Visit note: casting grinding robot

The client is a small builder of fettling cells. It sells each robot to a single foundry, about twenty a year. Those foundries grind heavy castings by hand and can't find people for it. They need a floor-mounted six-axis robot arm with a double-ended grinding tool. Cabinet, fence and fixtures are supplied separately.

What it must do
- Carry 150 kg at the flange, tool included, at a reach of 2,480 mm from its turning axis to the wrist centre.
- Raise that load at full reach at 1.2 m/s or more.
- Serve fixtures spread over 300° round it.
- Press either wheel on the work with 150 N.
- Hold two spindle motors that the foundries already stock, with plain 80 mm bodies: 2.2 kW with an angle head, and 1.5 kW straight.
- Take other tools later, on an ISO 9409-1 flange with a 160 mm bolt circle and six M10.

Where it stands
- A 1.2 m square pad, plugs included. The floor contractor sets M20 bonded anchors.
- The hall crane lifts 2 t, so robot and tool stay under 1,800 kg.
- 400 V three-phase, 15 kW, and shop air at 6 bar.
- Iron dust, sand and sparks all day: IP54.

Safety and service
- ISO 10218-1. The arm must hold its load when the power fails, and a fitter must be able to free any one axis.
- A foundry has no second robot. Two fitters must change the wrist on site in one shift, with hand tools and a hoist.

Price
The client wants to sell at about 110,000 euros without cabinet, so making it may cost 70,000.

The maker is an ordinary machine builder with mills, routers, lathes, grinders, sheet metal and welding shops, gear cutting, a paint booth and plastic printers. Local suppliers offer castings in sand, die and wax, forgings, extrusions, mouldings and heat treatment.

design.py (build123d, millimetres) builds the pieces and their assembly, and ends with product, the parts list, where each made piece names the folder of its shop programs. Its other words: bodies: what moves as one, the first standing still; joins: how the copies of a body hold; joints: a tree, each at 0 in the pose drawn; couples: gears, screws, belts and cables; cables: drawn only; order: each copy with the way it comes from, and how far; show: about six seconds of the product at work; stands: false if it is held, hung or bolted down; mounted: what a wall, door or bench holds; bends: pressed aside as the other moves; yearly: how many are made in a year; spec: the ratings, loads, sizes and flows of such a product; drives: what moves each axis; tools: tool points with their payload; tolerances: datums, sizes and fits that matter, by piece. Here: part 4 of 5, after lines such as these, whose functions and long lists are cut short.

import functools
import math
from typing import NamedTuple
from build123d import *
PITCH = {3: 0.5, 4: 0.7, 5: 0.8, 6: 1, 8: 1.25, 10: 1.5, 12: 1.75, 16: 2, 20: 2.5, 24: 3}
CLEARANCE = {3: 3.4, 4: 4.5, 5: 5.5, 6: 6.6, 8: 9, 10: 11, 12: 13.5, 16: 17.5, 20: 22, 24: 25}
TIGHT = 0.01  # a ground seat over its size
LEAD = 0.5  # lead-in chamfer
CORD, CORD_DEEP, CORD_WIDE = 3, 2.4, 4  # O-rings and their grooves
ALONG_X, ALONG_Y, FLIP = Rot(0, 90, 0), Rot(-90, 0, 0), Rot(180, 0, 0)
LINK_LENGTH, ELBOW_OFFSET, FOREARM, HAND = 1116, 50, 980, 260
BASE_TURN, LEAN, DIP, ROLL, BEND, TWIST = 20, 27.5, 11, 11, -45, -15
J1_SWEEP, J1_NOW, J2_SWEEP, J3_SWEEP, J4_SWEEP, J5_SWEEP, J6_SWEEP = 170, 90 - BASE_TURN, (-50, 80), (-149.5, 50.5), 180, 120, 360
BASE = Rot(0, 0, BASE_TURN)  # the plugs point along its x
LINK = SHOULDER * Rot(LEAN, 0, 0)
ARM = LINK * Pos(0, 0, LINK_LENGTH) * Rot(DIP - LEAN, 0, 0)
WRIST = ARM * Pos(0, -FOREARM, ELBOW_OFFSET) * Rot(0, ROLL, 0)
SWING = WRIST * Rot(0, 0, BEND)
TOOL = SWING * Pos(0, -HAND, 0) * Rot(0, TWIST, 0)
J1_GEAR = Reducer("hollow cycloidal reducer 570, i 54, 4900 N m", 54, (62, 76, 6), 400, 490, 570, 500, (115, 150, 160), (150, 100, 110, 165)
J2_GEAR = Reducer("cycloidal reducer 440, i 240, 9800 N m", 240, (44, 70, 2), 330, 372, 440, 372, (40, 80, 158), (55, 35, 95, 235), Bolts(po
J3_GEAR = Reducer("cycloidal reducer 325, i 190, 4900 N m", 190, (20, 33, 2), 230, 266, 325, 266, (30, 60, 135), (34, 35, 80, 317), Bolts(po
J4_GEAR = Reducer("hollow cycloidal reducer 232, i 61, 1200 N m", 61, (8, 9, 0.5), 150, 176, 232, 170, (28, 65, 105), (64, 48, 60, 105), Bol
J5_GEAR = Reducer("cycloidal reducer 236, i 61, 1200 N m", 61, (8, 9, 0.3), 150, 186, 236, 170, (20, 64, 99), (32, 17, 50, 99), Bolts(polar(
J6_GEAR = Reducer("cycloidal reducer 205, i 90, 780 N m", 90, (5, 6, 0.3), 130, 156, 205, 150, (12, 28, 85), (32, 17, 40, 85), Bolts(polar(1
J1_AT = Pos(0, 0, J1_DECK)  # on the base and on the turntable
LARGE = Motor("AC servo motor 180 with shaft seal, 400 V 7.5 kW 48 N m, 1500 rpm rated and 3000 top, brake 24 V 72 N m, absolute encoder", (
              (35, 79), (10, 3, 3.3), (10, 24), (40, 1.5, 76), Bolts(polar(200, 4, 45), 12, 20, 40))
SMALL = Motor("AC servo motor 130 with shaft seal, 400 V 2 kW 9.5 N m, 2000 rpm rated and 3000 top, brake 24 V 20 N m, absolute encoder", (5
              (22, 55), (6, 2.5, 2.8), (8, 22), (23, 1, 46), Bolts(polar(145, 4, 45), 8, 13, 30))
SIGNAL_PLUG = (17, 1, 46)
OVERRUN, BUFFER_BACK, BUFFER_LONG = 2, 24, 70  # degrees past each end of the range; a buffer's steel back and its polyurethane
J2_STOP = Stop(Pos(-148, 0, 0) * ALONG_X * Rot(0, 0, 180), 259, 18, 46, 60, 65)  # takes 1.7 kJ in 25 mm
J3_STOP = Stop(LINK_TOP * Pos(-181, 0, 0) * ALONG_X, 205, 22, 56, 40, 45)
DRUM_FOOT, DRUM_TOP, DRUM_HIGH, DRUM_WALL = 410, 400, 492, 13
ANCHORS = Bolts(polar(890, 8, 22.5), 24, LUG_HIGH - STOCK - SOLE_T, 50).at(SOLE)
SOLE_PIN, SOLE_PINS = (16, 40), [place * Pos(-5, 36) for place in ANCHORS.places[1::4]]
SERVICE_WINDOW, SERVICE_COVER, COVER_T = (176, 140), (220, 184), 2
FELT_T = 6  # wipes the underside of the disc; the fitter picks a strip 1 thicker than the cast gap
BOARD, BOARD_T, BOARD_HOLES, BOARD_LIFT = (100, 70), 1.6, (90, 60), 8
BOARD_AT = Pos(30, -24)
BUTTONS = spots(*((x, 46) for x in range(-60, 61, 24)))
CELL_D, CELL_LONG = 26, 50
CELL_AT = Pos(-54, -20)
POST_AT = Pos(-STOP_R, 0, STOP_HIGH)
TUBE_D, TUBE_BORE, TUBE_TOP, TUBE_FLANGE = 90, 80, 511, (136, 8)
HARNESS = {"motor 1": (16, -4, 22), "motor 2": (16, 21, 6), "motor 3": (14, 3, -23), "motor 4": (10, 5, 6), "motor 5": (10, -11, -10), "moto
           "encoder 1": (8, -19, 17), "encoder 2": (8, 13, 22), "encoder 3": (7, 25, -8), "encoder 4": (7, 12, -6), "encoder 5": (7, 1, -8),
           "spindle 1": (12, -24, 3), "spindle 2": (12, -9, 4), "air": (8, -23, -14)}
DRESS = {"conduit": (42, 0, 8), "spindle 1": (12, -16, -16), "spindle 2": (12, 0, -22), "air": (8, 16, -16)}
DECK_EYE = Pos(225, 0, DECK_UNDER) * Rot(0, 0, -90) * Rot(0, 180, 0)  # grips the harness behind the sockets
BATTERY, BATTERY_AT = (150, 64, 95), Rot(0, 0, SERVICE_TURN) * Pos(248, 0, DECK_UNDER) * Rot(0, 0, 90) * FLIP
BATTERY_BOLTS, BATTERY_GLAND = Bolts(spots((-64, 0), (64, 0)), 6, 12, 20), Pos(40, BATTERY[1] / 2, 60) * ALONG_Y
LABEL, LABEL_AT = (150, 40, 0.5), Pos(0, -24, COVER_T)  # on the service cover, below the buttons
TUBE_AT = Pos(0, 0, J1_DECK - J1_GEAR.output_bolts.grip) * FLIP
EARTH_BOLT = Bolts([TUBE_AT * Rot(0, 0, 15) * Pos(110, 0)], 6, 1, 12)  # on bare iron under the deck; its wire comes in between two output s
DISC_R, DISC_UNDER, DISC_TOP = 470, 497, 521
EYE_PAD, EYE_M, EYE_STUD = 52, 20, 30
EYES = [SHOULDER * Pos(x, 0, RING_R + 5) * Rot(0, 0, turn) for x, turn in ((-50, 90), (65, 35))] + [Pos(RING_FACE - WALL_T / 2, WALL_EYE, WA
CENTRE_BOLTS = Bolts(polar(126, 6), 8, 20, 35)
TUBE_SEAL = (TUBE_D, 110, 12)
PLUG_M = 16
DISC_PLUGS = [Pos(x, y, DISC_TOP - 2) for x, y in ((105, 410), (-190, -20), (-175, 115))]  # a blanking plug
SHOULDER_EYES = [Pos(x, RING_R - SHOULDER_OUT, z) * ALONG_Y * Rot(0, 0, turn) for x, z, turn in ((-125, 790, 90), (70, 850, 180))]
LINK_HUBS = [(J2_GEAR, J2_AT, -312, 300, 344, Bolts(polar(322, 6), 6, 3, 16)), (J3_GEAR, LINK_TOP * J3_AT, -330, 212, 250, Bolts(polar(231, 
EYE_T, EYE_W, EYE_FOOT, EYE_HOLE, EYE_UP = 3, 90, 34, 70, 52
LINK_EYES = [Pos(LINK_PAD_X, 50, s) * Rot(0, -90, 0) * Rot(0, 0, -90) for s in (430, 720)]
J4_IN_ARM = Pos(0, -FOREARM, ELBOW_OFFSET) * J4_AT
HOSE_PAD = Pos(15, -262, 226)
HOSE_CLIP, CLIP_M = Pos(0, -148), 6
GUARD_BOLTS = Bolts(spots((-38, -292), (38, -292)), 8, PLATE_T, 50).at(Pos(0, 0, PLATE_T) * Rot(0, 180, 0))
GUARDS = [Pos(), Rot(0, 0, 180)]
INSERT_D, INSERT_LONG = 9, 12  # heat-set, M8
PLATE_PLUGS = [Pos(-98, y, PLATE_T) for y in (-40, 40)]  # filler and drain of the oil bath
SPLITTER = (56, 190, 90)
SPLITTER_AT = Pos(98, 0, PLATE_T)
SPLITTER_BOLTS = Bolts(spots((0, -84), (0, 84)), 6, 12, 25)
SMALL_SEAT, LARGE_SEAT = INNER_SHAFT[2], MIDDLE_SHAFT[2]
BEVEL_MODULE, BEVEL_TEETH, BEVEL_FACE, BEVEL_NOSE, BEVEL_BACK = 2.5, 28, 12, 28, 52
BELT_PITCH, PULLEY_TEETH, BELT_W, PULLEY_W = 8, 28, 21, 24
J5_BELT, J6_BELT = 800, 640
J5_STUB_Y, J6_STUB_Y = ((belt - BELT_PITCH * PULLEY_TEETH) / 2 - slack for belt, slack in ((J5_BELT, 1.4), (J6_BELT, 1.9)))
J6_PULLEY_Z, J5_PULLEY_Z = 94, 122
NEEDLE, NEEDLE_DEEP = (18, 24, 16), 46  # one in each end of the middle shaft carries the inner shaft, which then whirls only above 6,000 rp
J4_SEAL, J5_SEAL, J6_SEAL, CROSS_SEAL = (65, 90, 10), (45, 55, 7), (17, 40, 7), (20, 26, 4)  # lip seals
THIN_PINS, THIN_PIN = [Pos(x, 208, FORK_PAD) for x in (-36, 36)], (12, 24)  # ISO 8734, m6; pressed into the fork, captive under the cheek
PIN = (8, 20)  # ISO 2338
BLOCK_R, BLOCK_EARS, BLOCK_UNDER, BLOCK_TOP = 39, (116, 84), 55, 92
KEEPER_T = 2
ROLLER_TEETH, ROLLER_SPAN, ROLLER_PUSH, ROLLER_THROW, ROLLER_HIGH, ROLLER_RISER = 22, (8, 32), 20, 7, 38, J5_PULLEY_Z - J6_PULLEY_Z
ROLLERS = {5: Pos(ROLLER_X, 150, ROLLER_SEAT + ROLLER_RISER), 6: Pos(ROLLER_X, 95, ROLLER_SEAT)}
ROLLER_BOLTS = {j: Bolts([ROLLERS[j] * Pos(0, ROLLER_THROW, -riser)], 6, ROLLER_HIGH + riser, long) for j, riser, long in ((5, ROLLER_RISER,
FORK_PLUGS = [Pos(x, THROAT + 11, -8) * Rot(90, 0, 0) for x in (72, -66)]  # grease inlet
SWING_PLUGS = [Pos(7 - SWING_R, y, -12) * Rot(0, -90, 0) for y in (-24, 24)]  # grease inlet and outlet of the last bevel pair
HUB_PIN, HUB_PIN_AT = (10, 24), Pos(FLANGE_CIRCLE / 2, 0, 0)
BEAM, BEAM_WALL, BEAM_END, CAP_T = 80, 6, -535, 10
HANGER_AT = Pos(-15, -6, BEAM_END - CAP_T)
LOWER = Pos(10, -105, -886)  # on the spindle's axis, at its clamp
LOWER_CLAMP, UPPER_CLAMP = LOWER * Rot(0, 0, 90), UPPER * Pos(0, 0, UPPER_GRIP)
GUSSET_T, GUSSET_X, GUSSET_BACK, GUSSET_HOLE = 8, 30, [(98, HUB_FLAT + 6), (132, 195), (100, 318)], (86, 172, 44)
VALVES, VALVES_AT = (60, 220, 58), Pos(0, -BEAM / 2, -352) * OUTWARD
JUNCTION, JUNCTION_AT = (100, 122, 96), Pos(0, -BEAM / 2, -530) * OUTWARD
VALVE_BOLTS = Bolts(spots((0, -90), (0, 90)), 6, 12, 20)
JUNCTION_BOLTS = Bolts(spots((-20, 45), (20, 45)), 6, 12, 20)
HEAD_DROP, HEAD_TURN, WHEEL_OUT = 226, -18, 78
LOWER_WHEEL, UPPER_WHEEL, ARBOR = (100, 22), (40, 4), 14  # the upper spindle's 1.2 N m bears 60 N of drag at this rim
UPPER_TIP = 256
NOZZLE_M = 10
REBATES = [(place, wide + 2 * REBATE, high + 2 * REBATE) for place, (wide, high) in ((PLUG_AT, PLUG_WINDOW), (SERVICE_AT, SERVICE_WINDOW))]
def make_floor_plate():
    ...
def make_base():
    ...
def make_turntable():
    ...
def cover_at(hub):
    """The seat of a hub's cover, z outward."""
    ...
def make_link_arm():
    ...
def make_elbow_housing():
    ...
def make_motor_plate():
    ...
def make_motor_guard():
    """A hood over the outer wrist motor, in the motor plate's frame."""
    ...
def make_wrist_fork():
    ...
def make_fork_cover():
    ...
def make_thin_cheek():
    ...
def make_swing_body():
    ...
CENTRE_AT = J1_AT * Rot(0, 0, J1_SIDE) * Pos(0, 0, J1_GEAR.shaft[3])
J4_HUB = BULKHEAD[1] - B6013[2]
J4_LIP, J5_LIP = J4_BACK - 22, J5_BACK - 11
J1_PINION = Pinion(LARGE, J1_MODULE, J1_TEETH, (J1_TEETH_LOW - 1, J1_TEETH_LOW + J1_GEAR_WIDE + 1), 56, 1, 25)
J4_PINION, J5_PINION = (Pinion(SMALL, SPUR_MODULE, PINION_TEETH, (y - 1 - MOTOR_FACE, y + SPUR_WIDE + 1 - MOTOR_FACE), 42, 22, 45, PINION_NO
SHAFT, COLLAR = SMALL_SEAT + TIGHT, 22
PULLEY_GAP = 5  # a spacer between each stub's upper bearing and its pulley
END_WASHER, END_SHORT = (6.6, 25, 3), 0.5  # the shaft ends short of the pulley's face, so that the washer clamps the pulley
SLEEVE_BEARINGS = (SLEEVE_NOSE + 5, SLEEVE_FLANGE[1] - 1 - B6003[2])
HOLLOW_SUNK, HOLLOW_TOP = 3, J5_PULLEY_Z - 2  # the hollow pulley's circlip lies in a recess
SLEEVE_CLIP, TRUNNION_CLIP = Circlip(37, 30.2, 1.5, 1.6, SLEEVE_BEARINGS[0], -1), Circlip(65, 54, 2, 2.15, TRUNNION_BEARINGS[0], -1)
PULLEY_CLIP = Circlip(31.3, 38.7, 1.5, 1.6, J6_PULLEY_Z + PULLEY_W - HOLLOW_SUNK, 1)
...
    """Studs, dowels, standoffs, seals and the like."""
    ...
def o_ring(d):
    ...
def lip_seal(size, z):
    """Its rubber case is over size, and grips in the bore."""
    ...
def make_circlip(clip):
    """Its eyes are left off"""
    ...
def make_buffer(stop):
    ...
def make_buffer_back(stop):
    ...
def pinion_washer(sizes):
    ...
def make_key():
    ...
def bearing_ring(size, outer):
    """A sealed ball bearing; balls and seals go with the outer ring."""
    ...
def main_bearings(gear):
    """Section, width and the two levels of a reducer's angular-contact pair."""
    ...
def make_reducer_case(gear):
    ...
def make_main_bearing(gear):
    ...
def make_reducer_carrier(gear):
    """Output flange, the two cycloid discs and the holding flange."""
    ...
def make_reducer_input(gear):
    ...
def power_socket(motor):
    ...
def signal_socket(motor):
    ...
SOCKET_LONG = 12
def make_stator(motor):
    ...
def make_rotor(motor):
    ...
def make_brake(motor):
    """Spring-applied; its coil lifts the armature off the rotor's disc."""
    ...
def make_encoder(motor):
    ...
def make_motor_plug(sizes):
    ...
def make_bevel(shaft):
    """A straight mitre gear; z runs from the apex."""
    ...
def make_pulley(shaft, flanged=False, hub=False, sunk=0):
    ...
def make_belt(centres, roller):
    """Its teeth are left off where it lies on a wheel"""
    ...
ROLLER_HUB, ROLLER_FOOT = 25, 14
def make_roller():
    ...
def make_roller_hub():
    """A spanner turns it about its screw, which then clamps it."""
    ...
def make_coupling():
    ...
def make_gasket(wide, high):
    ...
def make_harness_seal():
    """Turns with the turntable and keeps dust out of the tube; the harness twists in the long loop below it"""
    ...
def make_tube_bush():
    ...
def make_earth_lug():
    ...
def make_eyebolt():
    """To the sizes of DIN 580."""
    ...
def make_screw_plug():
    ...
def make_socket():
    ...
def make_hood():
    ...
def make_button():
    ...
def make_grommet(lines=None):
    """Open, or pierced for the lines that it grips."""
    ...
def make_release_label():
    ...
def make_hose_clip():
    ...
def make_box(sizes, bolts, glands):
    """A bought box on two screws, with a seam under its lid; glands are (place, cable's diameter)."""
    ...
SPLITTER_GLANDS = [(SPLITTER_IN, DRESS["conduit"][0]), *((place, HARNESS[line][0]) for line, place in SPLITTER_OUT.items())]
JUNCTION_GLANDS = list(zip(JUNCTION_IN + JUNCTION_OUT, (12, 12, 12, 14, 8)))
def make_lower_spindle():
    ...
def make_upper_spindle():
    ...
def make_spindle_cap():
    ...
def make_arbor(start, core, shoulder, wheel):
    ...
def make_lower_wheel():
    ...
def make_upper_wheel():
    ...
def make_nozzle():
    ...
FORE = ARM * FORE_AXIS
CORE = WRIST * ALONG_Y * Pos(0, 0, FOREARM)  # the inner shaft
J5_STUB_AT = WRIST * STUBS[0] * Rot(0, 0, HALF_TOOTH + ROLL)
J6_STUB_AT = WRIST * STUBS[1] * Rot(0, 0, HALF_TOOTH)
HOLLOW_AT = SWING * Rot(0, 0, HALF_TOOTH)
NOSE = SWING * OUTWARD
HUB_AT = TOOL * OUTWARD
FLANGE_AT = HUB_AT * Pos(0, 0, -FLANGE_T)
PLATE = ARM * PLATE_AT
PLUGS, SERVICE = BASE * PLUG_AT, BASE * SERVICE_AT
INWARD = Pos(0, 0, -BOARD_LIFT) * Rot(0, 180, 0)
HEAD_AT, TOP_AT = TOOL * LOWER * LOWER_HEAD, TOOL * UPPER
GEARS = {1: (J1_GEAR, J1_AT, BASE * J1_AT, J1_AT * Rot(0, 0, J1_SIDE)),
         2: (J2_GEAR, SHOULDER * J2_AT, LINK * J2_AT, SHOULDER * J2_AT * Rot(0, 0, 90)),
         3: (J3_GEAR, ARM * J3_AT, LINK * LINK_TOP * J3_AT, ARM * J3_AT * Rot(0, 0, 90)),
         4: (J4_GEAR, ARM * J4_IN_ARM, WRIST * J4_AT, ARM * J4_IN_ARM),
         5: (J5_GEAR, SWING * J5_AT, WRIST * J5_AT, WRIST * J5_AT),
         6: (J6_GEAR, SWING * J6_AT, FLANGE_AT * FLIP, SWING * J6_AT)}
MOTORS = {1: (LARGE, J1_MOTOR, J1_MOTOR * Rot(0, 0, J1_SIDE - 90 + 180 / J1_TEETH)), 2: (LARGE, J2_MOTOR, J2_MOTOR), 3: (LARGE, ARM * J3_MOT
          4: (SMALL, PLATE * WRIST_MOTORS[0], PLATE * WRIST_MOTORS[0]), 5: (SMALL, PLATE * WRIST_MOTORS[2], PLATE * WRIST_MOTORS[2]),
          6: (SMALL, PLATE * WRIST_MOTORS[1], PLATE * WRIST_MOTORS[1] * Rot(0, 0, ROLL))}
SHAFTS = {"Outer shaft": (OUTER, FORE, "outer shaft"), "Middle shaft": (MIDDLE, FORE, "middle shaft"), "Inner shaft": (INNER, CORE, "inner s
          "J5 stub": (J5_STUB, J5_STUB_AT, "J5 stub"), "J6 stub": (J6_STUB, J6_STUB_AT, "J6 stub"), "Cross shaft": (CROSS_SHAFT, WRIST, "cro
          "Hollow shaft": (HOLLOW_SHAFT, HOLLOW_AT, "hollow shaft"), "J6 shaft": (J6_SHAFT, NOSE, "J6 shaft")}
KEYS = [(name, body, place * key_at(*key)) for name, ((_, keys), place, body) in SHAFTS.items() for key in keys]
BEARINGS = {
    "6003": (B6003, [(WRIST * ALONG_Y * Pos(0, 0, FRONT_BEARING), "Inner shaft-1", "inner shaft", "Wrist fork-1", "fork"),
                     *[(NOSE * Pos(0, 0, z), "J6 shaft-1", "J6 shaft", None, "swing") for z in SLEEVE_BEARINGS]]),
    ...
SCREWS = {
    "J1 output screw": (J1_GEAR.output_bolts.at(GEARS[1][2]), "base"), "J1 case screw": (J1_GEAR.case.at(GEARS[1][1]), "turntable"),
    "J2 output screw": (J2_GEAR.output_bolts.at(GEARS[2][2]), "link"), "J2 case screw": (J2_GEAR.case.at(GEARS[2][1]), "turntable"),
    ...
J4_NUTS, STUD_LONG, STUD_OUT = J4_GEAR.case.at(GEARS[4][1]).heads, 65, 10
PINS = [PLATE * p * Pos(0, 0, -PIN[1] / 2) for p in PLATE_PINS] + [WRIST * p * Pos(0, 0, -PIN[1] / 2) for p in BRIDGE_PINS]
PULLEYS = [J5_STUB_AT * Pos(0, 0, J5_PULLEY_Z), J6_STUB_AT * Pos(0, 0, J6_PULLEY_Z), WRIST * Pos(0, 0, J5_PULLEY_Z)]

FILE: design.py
CABLE_EYES = [*(LINK * p for p in LINK_EYES), BASE * DECK_EYE, *SHOULDER_EYES]
LINK_GRIP, LINK_GUIDE, DECK_GRIP, SHOULDER_GRIP, SHOULDER_GUIDE = (p * EYE_CENTRE for p in CABLE_EYES)
DECK_GRIP *= Pos(0, 0, EYE_T) * FLIP  # z the way the cables run


def screws(name):
    bolts = SCREWS[name][0]
    return [head * cap_screw(bolts.m, bolts.length) for head in bolts.heads]


def rings(name, outer):
    size, copies = BEARINGS[name]
    return [copy[0] * bearing_ring(size, outer) for copy in copies]


def bearings_of(j):
    gear, place = GEARS[j][:2]
    bearing = make_main_bearing(gear)
    return [place * Pos(0, 0, z) * bearing for z in main_bearings(gear)[2]]


def gear_seal_bore(j):
    return round(GEARS[j][0].body - 2 * CORD_DEEP, 1)


def gear_seal(j):
    gear, place = GEARS[j][:2]
    return place * Pos(0, 0, gear.seat + 3 + CORD_WIDE / 2) * o_ring(gear_seal_bore(j))


def each_motor(motor, make, moving=False):
    piece = make(motor)
    return [places[moving] * piece for sizes, *places in MOTORS.values() if sizes is motor]


def motor_seal(motor):
    return o_ring(motor.spigot + 6)


def placed(piece, places):
    return [place * piece for place in places]


if __name__ == "__main__":
    large_bevel, small_bevel = make_bevel(LARGE_SEAT), make_bevel(SMALL_SEAT)
    assembly = Compound(children=[
        BASE * make_base(),  # Base-1
        BASE * make_floor_plate(),  # Floor plate-1
        *placed(ring(0, SOLE_PIN[0], 0, SOLE_PIN[1], 1.5), [BASE * p * Pos(0, 0, -SOLE_PIN[1] / 2) for p in SOLE_PINS]),  # Base dowel
        *placed(make_base_bolt(), ANCHORS.at(BASE).heads),  # Base bolt
        BASE * TUBE_AT * make_cable_tube(),  # Cable tube-1
        BASE * TUBE_AT * Pos(0, 0, TUBE_FLANGE[1]) * make_tube_bush(),  # Tube bush-1
        BASE * EARTH_BOLT.places[0] * make_earth_lug(),  # Earth lug-1
        Pos(0, 0, DRUM_HIGH) * ring(2 * (DRUM_TOP - DRUM_WALL) + 4, 2 * DRUM_TOP - 4, 0, FELT_T),  # Dust felt-1
        PLUGS * make_gasket(*REBATES[0][1:]),  # Panel gasket-1
        SERVICE * make_gasket(*REBATES[1][1:]),  # Service gasket-1
        PLUGS * make_plug_panel(),  # Plug panel-1
        *placed(make_socket(), [PLUGS * p for p in SOCKETS]),  # Base socket
        *placed(make_hood(), [PLUGS * p for p in SOCKETS]),  # Base plug
        SERVICE * make_service_cover(),  # Service cover-1
        SERVICE * LABEL_AT * make_release_label(),  # Release label-1
        BASE * BATTERY_AT * make_box(BATTERY, BATTERY_BOLTS, [(BATTERY_GLAND, 7)]),  # Release battery-1
        *placed(ring(3, STANDOFF_D, 0, BOARD_LIFT + COVER_T), [SERVICE * p * Pos(0, 0, COVER_T) * FLIP for p in STANDOFFS]),  # Standoff
        SERVICE * BOARD_AT * INWARD * make_brake_board(),  # Brake board-1
        *placed(make_button(), [SERVICE * p * Pos(0, 0, COVER_T) for p in BUTTONS]),  # Release button
        *placed(make_nut(BUTTON_M, 14, 2.5), [SERVICE * p * FLIP for p in BUTTONS]),  # Button nut
        SERVICE * CELL_AT * INWARD * make_cell_holder(),  # Cell holder-1
        *placed(ring(0, CELL_D, -CELL_LONG / 2, CELL_LONG / 2, 1), [SERVICE * CELL_AT * INWARD * p for p in CELLS]),  # Backup cell

        BASE * POST_AT * make_stop_post(),  # Stop post-1
        Pos() * make_turntable(),  # Turntable-1
        Pos(0, 0, DISC_TOP) * make_harness_seal(),  # Harness seal-1
        Pos(0, 0, DISC_UNDER) * ring(*TUBE_SEAL[:2], 0, TUBE_SEAL[2], 1),  # Tube seal-1
        *placed(make_eyebolt(), EYES),  # Eyebolt
        *placed(make_screw_plug(), [frame * p for frame, plugs in ((Pos(), DISC_PLUGS), (PLATE, PLATE_PLUGS), (WRIST, FORK_PLUGS), (SWING, SWING_PLUGS)) for p in plugs]),  # Screw plug
        CENTRE_AT * make_centre_gear(),  # Centre gear-1
        MOTORS[1][2] * make_j1_pinion(),  # J1 pinion-1
        MOTORS[1][2] * LARGE.tip * pinion_washer(J1_PINION),  # J1 pinion washer-1
        LINK * make_link_arm(),  # Link arm-1
        LINK * cover_at(LINK_HUBS[0]) * make_shoulder_cover(),  # Shoulder cover-1
        LINK * cover_at(LINK_HUBS[1]) * make_elbow_cover(),  # Elbow cover-1
        *placed(make_buffer(J2_STOP), [LINK * p for p in J2_STOP.buffers]),  # Buffer
        *placed(make_buffer_back(J2_STOP), [LINK * p for p in J2_STOP.buffers]),  # Buffer back
        *placed(make_buffer(J3_STOP), [LINK * p for p in J3_STOP.buffers]),  # Elbow buffer
        *placed(make_buffer_back(J3_STOP), [LINK * p for p in J3_STOP.buffers]),  # Elbow buffer back
        *placed(make_cable_eye(), CABLE_EYES),  # Cable eye
        *placed(make_grommet(), [LINK_GUIDE, SHOULDER_GUIDE]),  # Grommet
        *placed(make_grommet(DRESS), [LINK_GRIP, SHOULDER_GRIP]),  # Conduit grip
        DECK_GRIP * make_grommet(HARNESS),  # Harness grip-1
        ARM * make_elbow_housing(),  # Elbow housing-1
        PLATE * make_motor_plate(),  # Motor plate-1
        *placed(make_motor_guard(), [PLATE * p for p in GUARDS]),  # Motor guard
        *placed(ring(GUARD_BOLTS.m, INSERT_D, -INSERT_LONG, 0), GUARD_BOLTS.at(*GUARDS).at(PLATE).places),  # Guard insert
        PLATE * SPLITTER_AT * make_box(SPLITTER, SPLITTER_BOLTS, SPLITTER_GLANDS),  # Harness splitter-1
        ARM * HOSE_PAD * make_hose_strap(),  # Hose strap-1
        ARM * HOSE_PAD * HOSE_CLIP * make_hose_clip(),  # Hose clip-1
        *placed(ring(0, PIN[0], 0, PIN[1], 0.8), PINS),  # Dowel
        *placed(ring(0, THIN_PIN[0] + 1.5 * TIGHT, 0, THIN_PIN[1], 1), [WRIST * p * Pos(0, 0, -THIN_PIN[1] / 2) for p in THIN_PINS]),  # Cheek dowel
        MOTORS[4][2] * make_j4_pinion(),  # J4 pinion-1
        MOTORS[5][2] * make_j5_pinion(),  # J5 pinion-1
        *placed(pinion_washer(J4_PINION), [MOTORS[j][2] * SMALL.tip for j in (4, 5)]),  # Wrist pinion washer
        FORE * make_j4_gear(),  # J4 gear-1
        FORE * make_j5_gear(),  # J5 gear-1
        FORE * lip_seal(J4_SEAL, J4_HUB - J4_SEAL[2]),  # Outer shaft seal-1
        FORE * lip_seal(J5_SEAL, J4_LIP + 4),  # Middle shaft seal-1
        FORE * lip_seal(J6_SEAL, J5_LIP + 3),  # Inner shaft seal-1
        CORE * make_coupling(),  # Coupling-1
        FORE * make_outer_shaft(),  # Outer shaft-1
        FORE * make_middle_shaft(),  # Middle shaft-1
        CORE * make_inner_shaft(),  # Inner shaft-1
        *placed(make_key(), [place for _, _, place in KEYS]),  # Key
        *placed(ring(0, 8, -STUD_LONG, 0, 0.6), [p * Pos(0, 0, STUD_OUT) for p in J4_NUTS]),  # Wrist stud
        *placed(make_nut(8, 13, 6.8), J4_NUTS),  # Wrist nut
        WRIST * make_wrist_fork(),  # Wrist fork-1
        WRIST * make_fork_cover(),  # Fork cover-1
        WRIST * make_thin_cheek(),  # Thin cheek-1
        WRIST * make_bevel_block(),  # Bevel block-1
        WRIST * Pos(0, 0, BLOCK_UNDER - KEEPER_T) * make_bearing_keeper(),  # Bearing keeper-1
        WRIST * make_bearing_bridge(),  # Bearing bridge-1
        J5_STUB_AT * make_j5_stub(),  # J5 stub-1
        J6_STUB_AT * make_j6_stub(),  # J6 stub-1
        WRIST * make_cross_shaft(),  # Cross shaft-1
        HOLLOW_AT * make_hollow_shaft(),  # Hollow shaft-1
        NOSE * make_j6_shaft(),  # J6 shaft-1
        *placed(large_bevel, [FORE * Pos(0, 0, J5_STUB_Y - FOREARM), HOLLOW_AT]),  # Large bevel
        *placed(small_bevel, [CORE * Pos(0, 0, J6_STUB_Y - FOREARM), J5_STUB_AT, J6_STUB_AT, NOSE]),  # Small bevel
        *placed(ring(SMALL_SEAT + RUN, COLLAR, BEVEL_BACK, BLOCK_UNDER), [J5_STUB_AT, J6_STUB_AT]),  # Bevel shim
        NOSE * ring(SMALL_SEAT + RUN, COLLAR, BEVEL_BACK, SLEEVE_BEARINGS[0]),  # Sleeve shim-1
        *placed(ring(SMALL_SEAT + RUN, COLLAR, -PULLEY_GAP, 0), PULLEYS[:2]),  # Pulley spacer
        *placed(make_pulley(SMALL_SEAT, True), PULLEYS[:2]),  # Pulley
        PULLEYS[2] * make_pulley(SMALL_SEAT, hub=True),  # Cross pulley-1
        *placed(ring(*END_WASHER[:2], PULLEY_W, PULLEY_W + END_WASHER[2]), PULLEYS),  # End washer
        *placed(make_roller_hub(), [WRIST * p for p in ROLLERS.values()]),  # Roller hub
        *placed(make_roller(), [WRIST * p for p in ROLLERS.values()]),  # Roller
        WRIST * ROLLER_BOLTS[5].places[0] * ring(CLEARANCE[6], ROLLER_FOOT, 0, ROLLER_RISER),  # Roller riser-1
        HOLLOW_AT * Pos(0, 0, J6_PULLEY_Z) * make_pulley(LARGE_SEAT, sunk=HOLLOW_SUNK),  # Hollow pulley-1
        WRIST * Pos(0, 0, J5_PULLEY_Z) * make_belt(J5_STUB_Y, ROLLERS[5]),  # J5 belt-1
        WRIST * Pos(0, 0, J6_PULLEY_Z) * make_belt(J6_STUB_Y, ROLLERS[6]),  # J6 belt-1
        *placed(ring(NEEDLE[0] + 0.06, NEEDLE[1] + 0.04, 0, NEEDLE[2], LEAD), [FORE * Pos(0, 0, y) for y in NEEDLES]),  # Needle bearing
        HOLLOW_AT * lip_seal((CROSS_JOURNAL, *CROSS_SEAL[1:]), CROSS_SEAL_Z),  # Cross shaft seal-1
        HOLLOW_AT * make_circlip(PULLEY_CLIP),  # Pulley circlip-1
        SWING * make_circlip(TRUNNION_CLIP),  # Trunnion circlip-1
        NOSE * make_circlip(SLEEVE_CLIP),  # Sleeve circlip-1
        SWING * make_swing_body(),  # Swing body-1
        SWING * make_trunnion(),  # Trunnion-1
        NOSE * make_bearing_sleeve(),  # Bearing sleeve-1
        FLANGE_AT * make_tool_flange(),  # Tool flange-1
        HUB_AT * HUB_PIN_AT * Pos(0, 0, -HUB_PIN[1] / 2) * ring(0, HUB_PIN[0], 0, HUB_PIN[1], 1),  # Flange dowel-1
        HUB_AT * make_carrier_hub(),  # Carrier hub-1
        TOOL * make_carrier_beam(),  # Carrier beam-1
        TOOL * Pos(0, 0, BEAM_END - CAP_T) * make_beam_cap(),  # Beam cap-1
        TOOL * HANGER_AT * make_hanger(),  # Hanger-1
        TOOL * LOWER_CLAMP * PLATE_BED * make_spindle_plate(),  # Spindle plate-1
        *placed(make_gusset(), [TOOL * Pos(side * GUSSET_X - GUSSET_T / 2, 0, 0) * Plane.YZ.location for side in (-1, 1)]),  # Gusset
        TOP_AT * make_upper_channel(),  # Upper channel-1
        TOOL * LOWER_CLAMP * make_spindle_clamp(),  # Lower clamp-1
        TOOL * UPPER_CLAMP * make_spindle_clamp(),  # Upper clamp-1
        TOOL * LOWER_CLAMP * make_spindle_saddle(),  # Lower saddle-1
        TOOL * UPPER_CLAMP * make_spindle_saddle(),  # Upper saddle-1
        TOOL * LOWER * make_lower_spindle(),  # Lower spindle-1
        HEAD_AT * make_arbor(0, 14, WHEEL_OUT - LOWER_WHEEL[1] / 2, LOWER_WHEEL[1] - 2),  # Lower arbor-1
        HEAD_AT * Pos(0, 0, WHEEL_OUT - LOWER_WHEEL[1] / 2) * make_lower_wheel(),  # Lower wheel-1
        TOP_AT * make_upper_spindle(),  # Upper spindle-1
        TOP_AT * make_spindle_cap(),  # Upper spindle cap-1
        TOP_AT * make_arbor(20, 120, UPPER_TIP - 10, 10 + UPPER_WHEEL[1]),  # Upper arbor-1
        TOP_AT * Pos(0, 0, UPPER_TIP - 10) * make_upper_wheel(),  # Upper wheel-1
        TOOL * VALVES_AT * make_box(VALVES, VALVE_BOLTS, []),  # Valve island-1
        TOOL * JUNCTION_AT * make_box(JUNCTION, JUNCTION_BOLTS, JUNCTION_GLANDS),  # Junction box-1
        TOOL * HANGER_AT * NOZZLE_AT * make_nozzle(),  # Air nozzle-1
        GEARS[1][1] * make_reducer_case(J1_GEAR),  # J1 reducer case-1
        GEARS[1][2] * make_reducer_carrier(J1_GEAR),  # J1 reducer carrier-1
        GEARS[1][3] * make_reducer_input(J1_GEAR),  # J1 reducer input-1
        *bearings_of(1),  # J1 main bearing
        gear_seal(1),  # J1 reducer seal-1
        GEARS[2][1] * make_reducer_case(J2_GEAR),  # J2 reducer case-1
        GEARS[2][2] * make_reducer_carrier(J2_GEAR),  # J2 reducer carrier-1
        GEARS[2][3] * make_reducer_input(J2_GEAR),  # J2 reducer input-1
        *bearings_of(2),  # J2 main bearing
        gear_seal(2),  # J2 reducer seal-1
        GEARS[3][1] * make_reducer_case(J3_GEAR),  # J3 reducer case-1
        GEARS[3][2] * make_reducer_carrier(J3_GEAR),  # J3 reducer carrier-1
        GEARS[3][3] * make_reducer_input(J3_GEAR),  # J3 reducer input-1
        *bearings_of(3),  # J3 main bearing
        gear_seal(3),  # J3 reducer seal-1
        GEARS[4][1] * make_reducer_case(J4_GEAR),  # J4 reducer case-1
        GEARS[4][2] * make_reducer_carrier(J4_GEAR),  # J4 reducer carrier-1
        GEARS[4][3] * make_reducer_input(J4_GEAR),  # J4 reducer input-1
        *bearings_of(4),  # J4 main bearing
        gear_seal(4),  # J4 reducer seal-1
        GEARS[5][1] * make_reducer_case(J5_GEAR),  # J5 reducer case-1
        GEARS[5][2] * make_reducer_carrier(J5_GEAR),  # J5 reducer carrier-1
        GEARS[5][3] * make_reducer_input(J5_GEAR),  # J5 reducer input-1
        *bearings_of(5),  # J5 main bearing
        gear_seal(5),  # J5 reducer seal-1
        GEARS[6][1] * make_reducer_case(J6_GEAR),  # J6 reducer case-1
        GEARS[6][2] * make_reducer_carrier(J6_GEAR),  # J6 reducer carrier-1
        GEARS[6][3] * make_reducer_input(J6_GEAR),  # J6 reducer input-1
        *bearings_of(6),  # J6 main bearing
        gear_seal(6),  # J6 reducer seal-1
        *each_motor(LARGE, make_stator),  # Large stator
        *each_motor(LARGE, make_rotor, True),  # Large rotor
        *each_motor(LARGE, make_brake),  # Large brake
        *each_motor(LARGE, make_encoder),  # Large encoder
        *each_motor(SMALL, make_stator),  # Small stator
        *each_motor(SMALL, make_rotor, True),  # Small rotor
        *each_motor(SMALL, make_brake),  # Small brake
        *each_motor(SMALL, make_encoder),  # Small encoder
        *placed(motor_seal(LARGE), [MOTORS[j][1] * Pos(0, 0, CORD_DEEP - CORD / 2) for j in (1, 2, 3)]),  # Large motor seal
        *placed(motor_seal(SMALL), [MOTORS[j][1] * Pos(0, 0, CORD_DEEP - CORD / 2) for j in (4, 5, 6)]),  # Small motor seal
        *placed(make_motor_plug(LARGE.plug), [MOTORS[j][1] * power_socket(LARGE) for j in (1, 2, 3)]),  # Power plug
        *placed(make_motor_plug(SMALL.plug), [MOTORS[j][1] * power_socket(SMALL) for j in (4, 5, 6)]),  # Wrist power plug
        *placed(make_motor_plug(SIGNAL_PLUG), [place * signal_socket(motor) for motor, place, _ in MOTORS.values()]),  # Encoder plug
        *rings("6003", False),  # Inner ring 6003
        *rings("6003", True),  # Outer ring 6003
        *rings("6203", False),  # Inner ring 6203
        *rings("6203", True),  # Outer ring 6203
        *rings("6007", False),  # Inner ring 6007
        *rings("6007", True),  # Outer ring 6007
        *rings("6809", False),  # Inner ring 6809
        *rings("6809", True),  # Outer ring 6809
        *rings("6907", False),  # Inner ring 6907
        *rings("6907", True),  # Outer ring 6907
        *rings("6914", False),  # Inner ring 6914
        *rings("6914", True),  # Outer ring 6914
        *rings("6013", False),  # Inner ring 6013
        *rings("6013", True),  # Outer ring 6013
        *screws("J1 output screw"),  # J1 output screw
        *screws("J1 case screw"),  # J1 case screw
        *screws("J2 output screw"),  # J2 output screw
        *screws("J2 case screw"),  # J2 case screw
        *screws("J3 output screw"),  # J3 output screw
        *screws("J3 case screw"),  # J3 case screw
        *screws("J4 output screw"),  # J4 output screw
        *screws("J5 output screw"),  # J5 output screw
        *screws("J5 case screw"),  # J5 case screw
        *screws("J6 output screw"),  # J6 output screw
        *screws("J6 case screw"),  # J6 case screw
        *screws("J1 motor screw"),  # J1 motor screw
        *screws("J2 motor screw"),  # J2 motor screw
        *screws("J3 motor screw"),  # J3 motor screw
        *screws("Wrist motor screw"),  # Wrist motor screw
        *screws("Centre gear screw"),  # Centre gear screw
        *screws("Tube screw"),  # Tube screw
        *screws("Panel screw"),  # Panel screw
        *screws("Socket screw"),  # Socket screw
        *screws("Service screw"),  # Service screw
        *screws("Battery screw"),  # Battery screw
        *screws("Board screw"),  # Board screw
        *screws("Holder screw"),  # Holder screw
        *screws("Link cover screw"),  # Link cover screw
        *screws("Eye screw"),  # Eye screw
        *screws("Deck eye screw"),  # Deck eye screw
        *screws("Shoulder eye screw"),  # Shoulder eye screw
        *screws("J2 buffer screw"),  # J2 buffer screw
        *screws("J3 buffer screw"),  # J3 buffer screw
        *screws("J1 pinion screw"),  # J1 pinion screw
        *screws("J4 pinion screw"),  # J4 pinion screw
        *screws("J5 pinion screw"),  # J5 pinion screw
        *screws("Keeper screw"),  # Keeper screw
        *screws("Bridge screw"),  # Bridge screw
        *screws("Lower saddle screw"),  # Lower saddle screw
        *screws("Upper saddle screw"),  # Upper saddle screw
        *screws("Plate screw"),  # Plate screw
        *screws("Guard screw"),  # Guard screw
        *screws("Splitter screw"),  # Splitter screw
        *screws("Strap screw"),  # Strap screw
        *screws("Clip screw"),  # Clip screw
        *screws("Block screw"),  # Block screw
        *screws("Fork cover screw"),  # Fork cover screw
        *screws("Cheek screw"),  # Cheek screw
        *screws("J5 roller screw"),  # J5 roller screw
        *screws("J6 roller screw"),  # J6 roller screw
        *screws("Earth screw"),  # Earth screw
        *screws("J5 stub screw"),  # J5 stub screw
        *screws("Cross shaft screw"),  # Cross shaft screw
        *screws("J6 stub screw"),  # J6 stub screw
        *screws("Trunnion screw"),  # Trunnion screw
        *screws("Sleeve screw"),  # Sleeve screw
        *screws("Hub screw"),  # Hub screw
        *screws("Lower clamp screw"),  # Lower clamp screw
        *screws("Upper clamp screw"),  # Upper clamp screw
        *screws("Valve screw"),  # Valve screw
        *screws("Junction screw"),  # Junction screw
    ])


# ================================================================ product
ORANGE, BLACK, GREY = "#f8501e paint", "black paint", "#8d8a86 paint"
IRON, ALLOY, GEAR_STEEL, MILD = "ductile iron", "aluminium 6061-T6", "case-hardening steel 16MnCr5", "mild steel S235"


def point(frame, *p):
    return [round(v, 4) for v in (frame * Pos(*(p or (0, 0, 0)))).position]


def way(frame, *d):
    return [round(v, 6) for v in (frame * Pos(*(d or (0, 0, 1)))).position - frame.position]


def copies(name, *numbers):
    return [f"{name}-{k}" for k in (numbers if len(numbers) > 1 else range(1, numbers[0] + 1))]


def one(*names):
    return [f"{name}-1" for name in names]


def made(name, material, finish, folder=None, threads=None):
    return {name: {"folder": folder or name.lower().replace(" ", "_"), "material": material, "finish": finish, **({"threads": threads} if threads else {})}}


def bought(name, title, finish=None, material=None, kg=None, threads=None, flexible=False):
    words = {"bought": title, "finish": finish, "material": material, "grams": kg and round(kg * 1000), "threads": threads, "flexible": flexible}
    return {name: {word: value for word, value in words.items() if value}}


def thread(place, d, z0, z1, male=False, pitch=None):
    return {"male": male, "d": d, "pitch": pitch or PITCH[d], "from": point(place, 0, 0, z0), "to": point(place, 0, 0, z1)}


def tapped(bolts):
    return [thread(place, bolts.m, 0, -bolts.depth) for place in bolts.places]


def reducer_pieces(j):
    gear = GEARS[j][0]
    case, carrier, shaft = gear.kg
    return {**bought(f"J{j} reducer case", gear.name, "#26282b paint", "steel C45", 0.86 * case),
            **bought(f"J{j} main bearing", gear.name, "steel", "bearing steel 100Cr6", 0.07 * case),
            **bought(f"J{j} reducer carrier", gear.name, "blackened steel", "steel C45", carrier, None if gear is J4_GEAR else tapped(gear.output_bolts)),
            **bought(f"J{j} reducer input", gear.name, "steel", GEAR_STEEL, shaft, tapped(CENTRE_BOLTS.at(Pos(0, 0, gear.shaft[3]))) if gear is J1_GEAR else None),
            **bought(f"J{j} reducer seal", f"ORING {gear_seal_bore(j)}x{CORD}", "black rubber", "rubber NBR")}


def motor_pieces(size, motor):
    return {**bought(f"{size} stator", motor.name, "#1b1918 paint", ALLOY, motor.kg[0], [thread(power_socket(motor), motor.plug[0], 0, SOCKET_LONG, True, motor.plug[1])]),
            **bought(f"{size} rotor", motor.name, "steel", "steel C45", motor.kg[1], [thread(motor.tip, motor.end[0], 0, -motor.end[1])]),
            **bought(f"{size} brake", motor.name, "zinc steel", "steel C45", motor.kg[2]),
            **bought(f"{size} encoder", motor.name, "#1e2022 paint", ALLOY, motor.kg[3], [thread(signal_socket(motor), SIGNAL_PLUG[0], 0, SOCKET_LONG, True, SIGNAL_PLUG[1])]),
            **bought(f"{size} motor seal", f"ORING {motor.spigot + 6}x{CORD}", "black rubber", "rubber NBR")}


def plug_piece(name, title, kg, sizes):
    return bought(name, title, "black plastic", "zinc", kg, [thread(Pos(), sizes[0], 0, SOCKET_LONG, False, sizes[1])])


def buffer_pieces(name, stop):
    title = f"stop buffer, polyurethane 60 Shore D, {stop.wide} x {stop.high} x {BUFFER_LONG}, bonded to a steel back"
    return {**bought(name, title, "black rubber", "TPU"), **bought(f"{name} back", title, "blackened steel", MILD)}


def bearing_pieces(name):
    d, big, wide = BEARINGS[name][0]
    title = f"ball bearing {name}-2RS, {d} x {big} x {wide}"
    return {**bought(f"Inner ring {name}", title, "steel", "bearing steel 100Cr6"), **bought(f"Outer ring {name}", title, "steel", "bearing steel 100Cr6")}


LOWER_UNIT, UPPER_UNIT = "spindle motor 80 with angle head, 400 V 2.2 kW 6000 rpm", "spindle motor 80, 400 V 1.5 kW 12000 rpm"
CONNECTOR = "heavy-duty connector size 24B, keyed, modular: 690 V 70 A power contacts, up to 72 signal contacts, air contact for an 8 x 6 hose"
PIECES = [
    made("Floor plate", MILD, "#47433e paint"), made("Base", "cast iron", BLACK), made("Turntable", IRON, ORANGE), made("Link arm", IRON, ORANGE),
    made("Elbow housing", "aluminium A356", ORANGE, threads=tapped(J4_GEAR.case.at(J4_IN_ARM))),
    made("Wrist fork", IRON, ORANGE), made("Thin cheek", IRON, ORANGE), made("Swing body", IRON, ORANGE),
    made("Fork cover", ALLOY, ORANGE), made("Motor plate", ALLOY, ORANGE), made("Bevel block", "steel C45", "steel"), made("Motor guard", "PA12", "#2c2c2e plastic"),
    made("Cable tube", "steel C45", "blackened steel"), made("Stop post", "steel C45", "blackened steel"), made("Bearing bridge", ALLOY, "aluminium"), made("Bearing keeper", MILD, "steel"),
    *(made(name, GEAR_STEEL, "steel") for name in ("Centre gear", "J1 pinion", "J4 pinion", "J5 pinion", "J4 gear", "J5 gear", "Cross shaft")),
    *(made(name, "alloy steel 42CrMo4", "steel") for name in ("Outer shaft", "Middle shaft", "J5 stub", "J6 stub", "J6 shaft", "Hollow shaft", "Trunnion", "Bearing sleeve")),
    made("Inner shaft", "hardened shaft steel", "steel"), made("Tool flange", "alloy steel 42CrMo4", "blackened steel"),
    made("Carrier hub", MILD, "#3a3a3b paint"), *(made(name, MILD, "#3a3a3b paint") for name in ("Carrier beam", "Beam cap", "Hanger")),
    made("Gusset", MILD, "#5b4a44 paint"), made("Upper channel", MILD, "#857770 paint"), made("Spindle plate", MILD, GREY),
    made("Lower clamp", ALLOY, GREY, "spindle_clamp"), made("Upper clamp", ALLOY, BLACK, "spindle_clamp"),
    made("Lower saddle", ALLOY, GREY, "spindle_saddle"), made("Upper saddle", ALLOY, BLACK, "spindle_saddle"),
    made("Plug panel", MILD, "#2c2e30 paint"), made("Service cover", MILD, BLACK), made("Shoulder cover", MILD, ORANGE), made("Elbow cover", MILD, ORANGE),
    made("Cable eye", MILD, "zinc steel"), made("Hose strap", MILD, "zinc steel"), made("Cell holder", "PA12", "black plastic"), made("Brake board", "FR4", "green"),
    *(reducer_pieces(j) for j in GEARS), motor_pieces("Large", LARGE), motor_pieces("Small", SMALL), *(bearing_pieces(name) for name in BEARINGS),
    *(bought(name, f"ISO4762 M{bolts.m}x{bolts.length}", ORANGE if name == "Fork cover screw" else "blackened steel") for name, (bolts, _) in SCREWS.items()),
    bought("Base bolt", f"ISO4017 M{ANCHORS.m}x{ANCHORS.length}", "blackened steel"), bought("Base dowel", "ISO2338 %dx%d" % SOLE_PIN),
    bought("Cheek dowel", "hardened dowel pin ISO 8734, %d x %d" % THIN_PIN, "steel", "bearing steel 100Cr6"), bought("Wrist stud", f"ROD M8x{STUD_LONG}", "blackened steel"), bought("Wrist nut", "ISO4032 M8", "blackened steel"),
    bought("Dowel", "ISO2338 %dx%d" % PIN), bought("Flange dowel", "ISO2338 %dx%d" % HUB_PIN), bought("Standoff", f"STANDOFF M3x{BOARD_LIFT + COVER_T}"),
    bought("Guard insert", f"INSERT M{GUARD_BOLTS.m}x{INSERT_LONG}"), bought("Key", "parallel key DIN 6885 A 5 x 5 x 20", "steel", "steel C45"),
    bought("Release button", "push button switch M12 with guard collar, momentary, IP67, 24 V 2 A", "black plastic", "PA6", 0.01, [thread(Pos(), BUTTON_M, 0, -14, True, 0.75)]),
    bought("Button nut", "panel nut M12 x 0.75", "zinc steel", "brass C360", None, [thread(Pos(), BUTTON_M, 0, 2.5, False, 0.75)]),
    bought("Needle bearing", "sealed needle bearing HK1816-2RS", "steel", "bearing steel 100Cr6"),
    *(bought(f"{name} shaft seal", "lip seal %d x %d x %d" % size, "black rubber", "rubber FKM") for name, size in (("Outer", J4_SEAL), ("Middle", J5_SEAL), ("Inner", J6_SEAL), ("Cross", CROSS_SEAL))),
    *(bought(f"{name} circlip", title, "blackened steel", "spring steel", flexible=True)
      for name, title in (("Pulley", "circlip DIN 471 33 x 1.5"), ("Trunnion", "circlip DIN 472 62 x 2"), ("Sleeve", "circlip DIN 472 35 x 1.5"))),
    bought("J1 pinion washer", "shaft end washer 11 x 41 x 4", "blackened steel", "steel C45"), bought("Wrist pinion washer", "shaft end washer 9 x 28 x 4", "blackened steel", "steel C45"),
    bought("Large bevel", "hardened mitre gear m2.5 z28, finished to order: bore 33, keyway 5, hub 45", "steel", GEAR_STEEL), bought("Small bevel", "hardened mitre gear m2.5 z28, bore 17", "steel", GEAR_STEEL),
    bought("Pulley", "timing pulley 28-8M-21 with flanges, bore 17", "steel", "steel C45"), bought("Cross pulley", "timing pulley 28-8M-21, finished to order: bore 17, hub 35", "steel", "steel C45"),
    bought("Hollow pulley", "timing pulley 28-8M-21, finished to order: bore 33, keyway 5", "steel", "steel C45"),
    bought("Bevel shim", "shim pack 17 x 22 x 3, chosen to set the mesh", "steel", "steel C45"), bought("Sleeve shim", "shim pack 17 x 22 x 8, chosen to set the mesh", "steel", "steel C45"),
    bought("Pulley spacer", "spacer ring 17 x 22 x 5", "steel", "steel C45"),
    bought("End washer", "shaft end washer 6.6 x 25 x 3", "blackened steel", "steel C45"), bought("Roller riser", "spacer sleeve 6.6 x 14 x 28", "zinc steel", "steel C45"),
    *(bought(name, "eccentric belt tension roller, toothed, 22-8M-21, on ball bearings", "steel", "steel C45") for name in ("Roller hub", "Roller")),
    *(bought(f"J{j} belt", f"timing belt 8MGT-{long}-21, polyurethane with carbon cords, 1900 N working pull", "black rubber", "TPU") for j, long in ((5, J5_BELT), (6, J6_BELT))),
    bought("Coupling", "keyed shaft coupling 17 / 22", "steel", "steel C45"), bought("Tube seal", "lip seal 90 x 110 x 12", "black rubber", "rubber FKM"),
    buffer_pieces("Buffer", J2_STOP), buffer_pieces("Elbow buffer", J3_STOP), bought("Dust felt", "self-adhesive felt strip 9 x 6", "#303030 plastic", "felt"),
    *(bought(name, "self-adhesive EPDM foam tape 5 x 3", "black rubber", "foam") for name in ("Panel gasket", "Service gasket")),
    bought("Harness seal", "split cable entry seal 96, pierced for 14 cables and a hose", "black rubber", "rubber EPDM"), bought("Tube bush", "edge grommet for an 80 tube", "black rubber", "rubber EPDM"),
    bought("Earth lug", "earth ring terminal M6, 6 mm2", "zinc steel", "copper"),
    bought("Eyebolt", "eyebolt M20, grade 8, 2.3 t", "zinc steel", "alloy steel 42CrMo4", None, [thread(Pos(), EYE_M, 0, -EYE_STUD, True)]),
    bought("Screw plug", "screw plug M16 with bonded seal", "blackened steel", "steel C45", None, [thread(Pos(), PLUG_M, 0, -12, True)]),
    bought("Base socket", CONNECTOR, "#9a9c9d paint", "aluminium A380", 0.4), bought("Base plug", CONNECTOR, "#9a9c9d paint", "aluminium A380", 0.5),
    plug_piece("Power plug", "keyed motor plug M40, 630 V 70 A, with brake pair", 0.35, LARGE.plug), plug_piece("Wrist power plug", "keyed motor plug M23, 630 V 30 A, with brake pair", 0.12, SMALL.plug),
    plug_piece("Encoder plug", "keyed signal plug M17, 12 pins", 0.06, SIGNAL_PLUG),
    bought("Harness grip", "split cable grip for a 70 hole, pierced for 14 cables and a hose", "black rubber", "rubber EPDM"),
    bought("Conduit grip", "split cable grip for a 70 hole, pierced for a conduit and three lines", "black rubber", "rubber EPDM"),
    bought("Backup cell", "primary cell ER26500 3.6 V with lead and plug", "#1668c4 plastic", "PVC", 0.055), bought("Grommet", "grommet 60 for a 70 hole", "black rubber", "rubber EPDM"),
    bought("Harness splitter", "harness splitter box, conduit NW 36 to eight glands", "black plastic", "PA6-GF30", 0.8),
    bought("Release battery", "battery unit 24 V 1.2 Ah, sealed lead, with charger for a 24 V supply", "black plastic", "PA6-GF30", 1.6),
    bought("Release label", "self-adhesive label 150 x 40: prop or sling the arm before freeing J2 or J3", "#f4c20d plastic", "PVC"),
    bought("Hose clip", "pipe clip 35 with M6 boss", "black plastic", "steel DC01", 0.07, [thread(Pos(), CLIP_M, 0, -8)]),
    bought("Lower spindle", LOWER_UNIT, "steel", "stainless steel 304", 9), bought("Lower arbor", LOWER_UNIT, "steel", "steel C45", 0.4, [thread(Pos(), ARBOR, WHEEL_OUT - LOWER_WHEEL[1] / 2, WHEEL_OUT + LOWER_WHEEL[1] / 2 - 2, True, 2)]),
    bought("Upper spindle", UPPER_UNIT, "#d8cdc0 paint", "stainless steel 304", 3.6), bought("Upper spindle cap", UPPER_UNIT, "black plastic", "PA6-GF30", 0.2),
    bought("Upper arbor", UPPER_UNIT, "steel", "steel C45", 1.2, [thread(Pos(), ARBOR, UPPER_TIP - 10, UPPER_TIP + UPPER_WHEEL[1], True, 2)]),
    bought("Lower wheel", "abrasive wheel 100 x 22, M14", "#8a7a72 plastic", "bakelite", 0.3, [thread(Pos(), ARBOR, 0, LOWER_WHEEL[1] - 2, False, 2)]),
    bought("Upper wheel", "brazed diamond wheel 40, M14", "steel", "steel C45", 0.07, [thread(Pos(), ARBOR, 0, 10 + UPPER_WHEEL[1], False, 2)]),
    bought("Valve island", "solenoid valve 24 V on a manifold, with push-in fittings", "#262626 plastic", ALLOY, 1.1), bought("Junction box", "junction box IP65 with glands", "#33312f paint", "aluminium A380", 1),
    bought("Air nozzle", "jointed blow nozzle M10", "white plastic", "acetal (POM)", 0.04, [thread(Pos(), NOZZLE_M, 0, -12, True)])]


# ---------------------------------------------------------------- what moves as one, and what holds it together
def of_motor(j, *parts):
    return [f"{'Large' if j < 4 else 'Small'} {part}-{(j - 1) % 3 + 1}" for part in parts]


def of_reducer(j, *parts):
    return [f"J{j} reducer {part}-1" for part in parts]


def power_plug(j):
    return f"Power plug-{j}" if j < 4 else f"Wrist power plug-{j - 3}"


def motor_case(j):
    return of_motor(j, "stator", "brake", "encoder", "motor seal") + [power_plug(j), f"Encoder plug-{j}"]


def reducer_case(j):
    return of_reducer(j, "case", "seal") + copies(f"J{j} main bearing", 2)


def all_screws(name):
    return copies(name, len(SCREWS[name][0].places))


def buffers(name):
    return copies(name, 2) + copies(f"{name} back", 2)

def key_of(shaft, k):
    return f"Key-{2 * list(SHAFTS).index(shaft) + k}"


WELDED = [("Carrier hub-1", "Carrier beam-1"), ("Carrier beam-1", "Beam cap-1"), ("Beam cap-1", "Hanger-1"), ("Hanger-1", "Spindle plate-1"),
          *((gusset, other) for gusset in copies("Gusset", 2) for other in one("Carrier hub", "Upper channel"))]
BODIES = {
    "base": [],
    "turntable": one("Turntable", "Tube seal", "Harness seal") + copies("Screw plug", 3) + copies("Eyebolt", 3) + copies("Cable eye", 4, 5) + ["Grommet-2", "Conduit grip-2"]
                 + reducer_case(1) + reducer_case(2) + motor_case(1) + motor_case(2),
    "centre gear": one("Centre gear") + of_reducer(1, "input"),
    "J1 rotor": one("J1 pinion", "J1 pinion washer") + of_motor(1, "rotor"),
    "link": one("Link arm", "Shoulder cover", "Elbow cover", "Grommet", "Conduit grip") + copies("Cable eye", 2) + buffers("Buffer") + buffers("Elbow buffer") + of_reducer(2, "carrier") + of_reducer(3, "carrier"),
    "J2 rotor": of_motor(2, "rotor") + of_reducer(2, "input"),
    "elbow": one("Elbow housing", "Motor plate", "Harness splitter", "Hose strap", "Hose clip", "Outer shaft seal") + copies("Motor guard", 2) + copies("Guard insert", 4) + copies("Dowel", 1, 2) + copies("Screw plug", 4, 5)
             + copies("Wrist stud", len(J4_NUTS)) + copies("Wrist nut", len(J4_NUTS)) + reducer_case(3) + reducer_case(4) + [copy for j in (3, 4, 5, 6) for copy in motor_case(j)],
    "J3 rotor": of_motor(3, "rotor") + of_reducer(3, "input"),
    "outer shaft": one("Outer shaft", "J4 gear", "Middle shaft seal") + of_reducer(4, "input"),
    "J4 rotor": ["J4 pinion-1", "Wrist pinion washer-1"] + of_motor(4, "rotor"),
    "fork": one("Wrist fork", "Fork cover", "Thin cheek", "Bevel block", "Bearing keeper", "Bearing bridge", "J5 belt", "J6 belt", "Roller riser") + copies("Roller hub", 2) + copies("Dowel", 3, 4)
            + copies("Cheek dowel", 2) + copies("Screw plug", 6, 7) + of_reducer(4, "carrier") + of_reducer(5, "carrier"),
    "middle shaft": one("Middle shaft", "J5 gear", "Large bevel", "Inner shaft seal") + copies("Needle bearing", 2),
    "J5 rotor": ["J5 pinion-1", "Wrist pinion washer-2"] + of_motor(5, "rotor"),
    "J5 stub": ["J5 stub-1", "Small bevel-2", "Bevel shim-1", "Pulley spacer-1", "Pulley-1", "End washer-1"],
    "cross shaft": ["Cross shaft-1", "Cross pulley-1", "End washer-3"] + of_reducer(5, "input"),
    "inner shaft": one("Inner shaft", "Coupling", "Small bevel") + of_motor(6, "rotor"),
    "J6 stub": ["J6 stub-1", "Small bevel-3", "Bevel shim-2", "Pulley spacer-2", "Pulley-2", "End washer-2"],
    "J5 roller": ["Roller-1"],
    "J6 roller": ["Roller-2"],
    "swing": one("Swing body", "Trunnion", "Trunnion circlip", "Bearing sleeve", "Sleeve circlip") + copies("Screw plug", 8, 9) + reducer_case(5) + reducer_case(6),
    "hollow shaft": one("Hollow shaft", "Hollow pulley", "Pulley circlip", "Cross shaft seal") + ["Large bevel-2"],
    "J6 shaft": ["J6 shaft-1", "Small bevel-4", "Sleeve shim-1"] + of_reducer(6, "input"),
    "flange": sorted({copy for pair in WELDED for copy in pair}) + of_reducer(6, "carrier")
              + one("Tool flange", "Flange dowel", "Lower clamp", "Upper clamp", "Lower saddle", "Upper saddle", "Lower spindle", "Upper spindle", "Upper spindle cap", "Valve island", "Junction box", "Air nozzle"),
    "lower wheel": one("Lower arbor", "Lower wheel"),
    "upper wheel": one("Upper arbor", "Upper wheel")}
for name, (_, body) in SCREWS.items():
    BODIES[body] += all_screws(name)
for k, (_, body, _) in enumerate(KEYS, 1):
    BODIES[body].append(f"Key-{k}")
PRESSED = [(f"Key-{k}", f"{shaft}-1") for k, (shaft, _, _) in enumerate(KEYS, 1)]
# The machined faces of motor plate, fork cover, bevel block, link covers, cable tube and reducer outputs are closed with liquid gasket, which is no piece
GLUED = [*((name, "Base-1") for name in one("Dust felt", "Panel gasket", "Service gasket", "Stop post")), ("Outer shaft-1", "J4 reducer input-1"), ("Release label-1", "Service cover-1")]
for name, (_, places) in BEARINGS.items():
    for k, (_, shaft, inner, housing, outer) in enumerate(places, 1):
        BODIES[inner].append(f"Inner ring {name}-{k}")
        BODIES[outer].append(f"Outer ring {name}-{k}")
        PRESSED.append((f"Inner ring {name}-{k}", shaft))
        GLUED += [(f"Outer ring {name}-{k}", housing)] if housing else []
# Of the hubs only the bevels are pressed, each on its key and with retaining compound, while its shaft stands on the press table.
PRESSED += [("Middle shaft-1", "Large bevel-1"), ("Inner shaft-1", "Small bevel-1"), ("J5 stub-1", "Small bevel-2"), ("J6 stub-1", "Small bevel-3"),
            ("Hollow shaft-1", "Large bevel-2"), ("J6 shaft-1", "Small bevel-4"), *((copy, "Middle shaft-1") for copy in copies("Needle bearing", 2)),
            ("Outer shaft seal-1", "Elbow housing-1"), ("Middle shaft seal-1", "J4 gear-1"), ("Inner shaft seal-1", "J5 gear-1"), ("Cross shaft seal-1", "Hollow shaft-1"),
            ("Tube bush-1", "Cable tube-1"), ("Harness seal-1", "Turntable-1"), ("Tube seal-1", "Turntable-1"), ("Flange dowel-1", "Tool flange-1"),
            *((dowel, "Floor plate-1") for dowel in copies("Base dowel", 2)), *((dowel, "Wrist fork-1") for dowel in copies("Cheek dowel", 2)),
            *zip(copies("Guard insert", 4), copies("Motor guard", 1, 1, 2, 2)),  # the inserts are melted in
            *zip(copies("Dowel", 4), 2 * ["Elbow housing-1"] + 2 * ["Wrist fork-1"]), *((copy, "Service cover-1") for copy in copies("Standoff", len(STANDOFFS)))]
SNAPPED = [*((cell, "Cell holder-1") for cell in copies("Backup cell", 2)), *zip(["Conduit grip-1", "Grommet-1", "Harness grip-1", "Conduit grip-2", "Grommet-2"], copies("Cable eye", 5)),
           ("Pulley circlip-1", "Hollow shaft-1"), ("Trunnion circlip-1", "Trunnion-1"), ("Sleeve circlip-1", "Bearing sleeve-1"),
           *zip(copies("Base plug", 4), copies("Base socket", 4))]  # two locking levers hold each plug


# ---------------------------------------------------------------- joints and drive trains
def hinge(name, on, moves, frame, span=None):
    return {"name": name, "type": "hinge", "on": on, "moves": moves, "at": point(frame), "axis": way(frame), **({"range": span} if span else {})}


def shaft_hinge(body, on, frame):
    return hinge(body, on, body, frame)


# J4's shafts could turn on; the controller holds it to the tool lines' slack. The other ranges are the arm's own.
# With this long tool on, the controller's zones keep the tool off the fork, the base and the floor, and J6 within the hoses' slack.
JOINTS = [
    hinge("J1", "base", "turntable", J1_AT * Pos(0, 0, 80), [-J1_SWEEP - J1_NOW, J1_SWEEP - J1_NOW]),
    hinge("J2", "turntable", "link", GEARS[2][1] * Pos(0, 0, 80), [end - LEAN for end in J2_SWEEP]),
    hinge("J3", "link", "elbow", GEARS[3][1] * Pos(0, 0, 65), [end - DIP + LEAN for end in J3_SWEEP]),
    hinge("J4", "elbow", "fork", GEARS[4][1] * Pos(0, 0, 50), [-J4_SWEEP - ROLL, J4_SWEEP - ROLL]),
    hinge("J5", "fork", "swing", GEARS[5][1] * Pos(0, 0, 50), [-J5_SWEEP - BEND, J5_SWEEP - BEND]),
    hinge("J6", "swing", "flange", GEARS[6][1] * Pos(0, 0, 40), [-J6_SWEEP - TWIST, J6_SWEEP - TWIST]),
    shaft_hinge("centre gear", "turntable", CENTRE_AT * Pos(0, 0, -30)),
    *(shaft_hinge(f"J{j} rotor", "turntable" if j < 3 else "elbow", MOTORS[j][1] * Pos(0, 0, 20)) for j in range(1, 6)),
    shaft_hinge("outer shaft", "elbow", FORE * Pos(0, 0, J4_HUB + 9)), shaft_hinge("middle shaft", "fork", BEARINGS["6809"][1][0][0] * Pos(0, 0, 3)),
    shaft_hinge("inner shaft", "fork", BEARINGS["6003"][1][0][0] * Pos(0, 0, 5)),  # its rear end is the J6 rotor, which runs in the elbow
    *(shaft_hinge(f"J{j} roller", "fork", WRIST * place * Pos(0, 0, sum(ROLLER_SPAN) / 2)) for j, place in ROLLERS.items()),
    shaft_hinge("J5 stub", "fork", J5_STUB_AT * Pos(0, 0, 70)), shaft_hinge("J6 stub", "fork", J6_STUB_AT * Pos(0, 0, 70)),
    shaft_hinge("cross shaft", "fork", WRIST * Pos(0, 0, CROSS_END)), shaft_hinge("hollow shaft", "swing", SWING * Pos(0, 0, 73)),
    shaft_hinge("J6 shaft", "swing", NOSE * Pos(0, 0, 100)), shaft_hinge("lower wheel", "flange", HEAD_AT * Pos(0, 0, 30)), shaft_hinge("upper wheel", "flange", TOP_AT * Pos(0, 0, 150))]


def mesh(follows, drive, ratio, *between):
    return {"follows": follows, "drive": drive, "ratio": ratio, "between": list(between)}
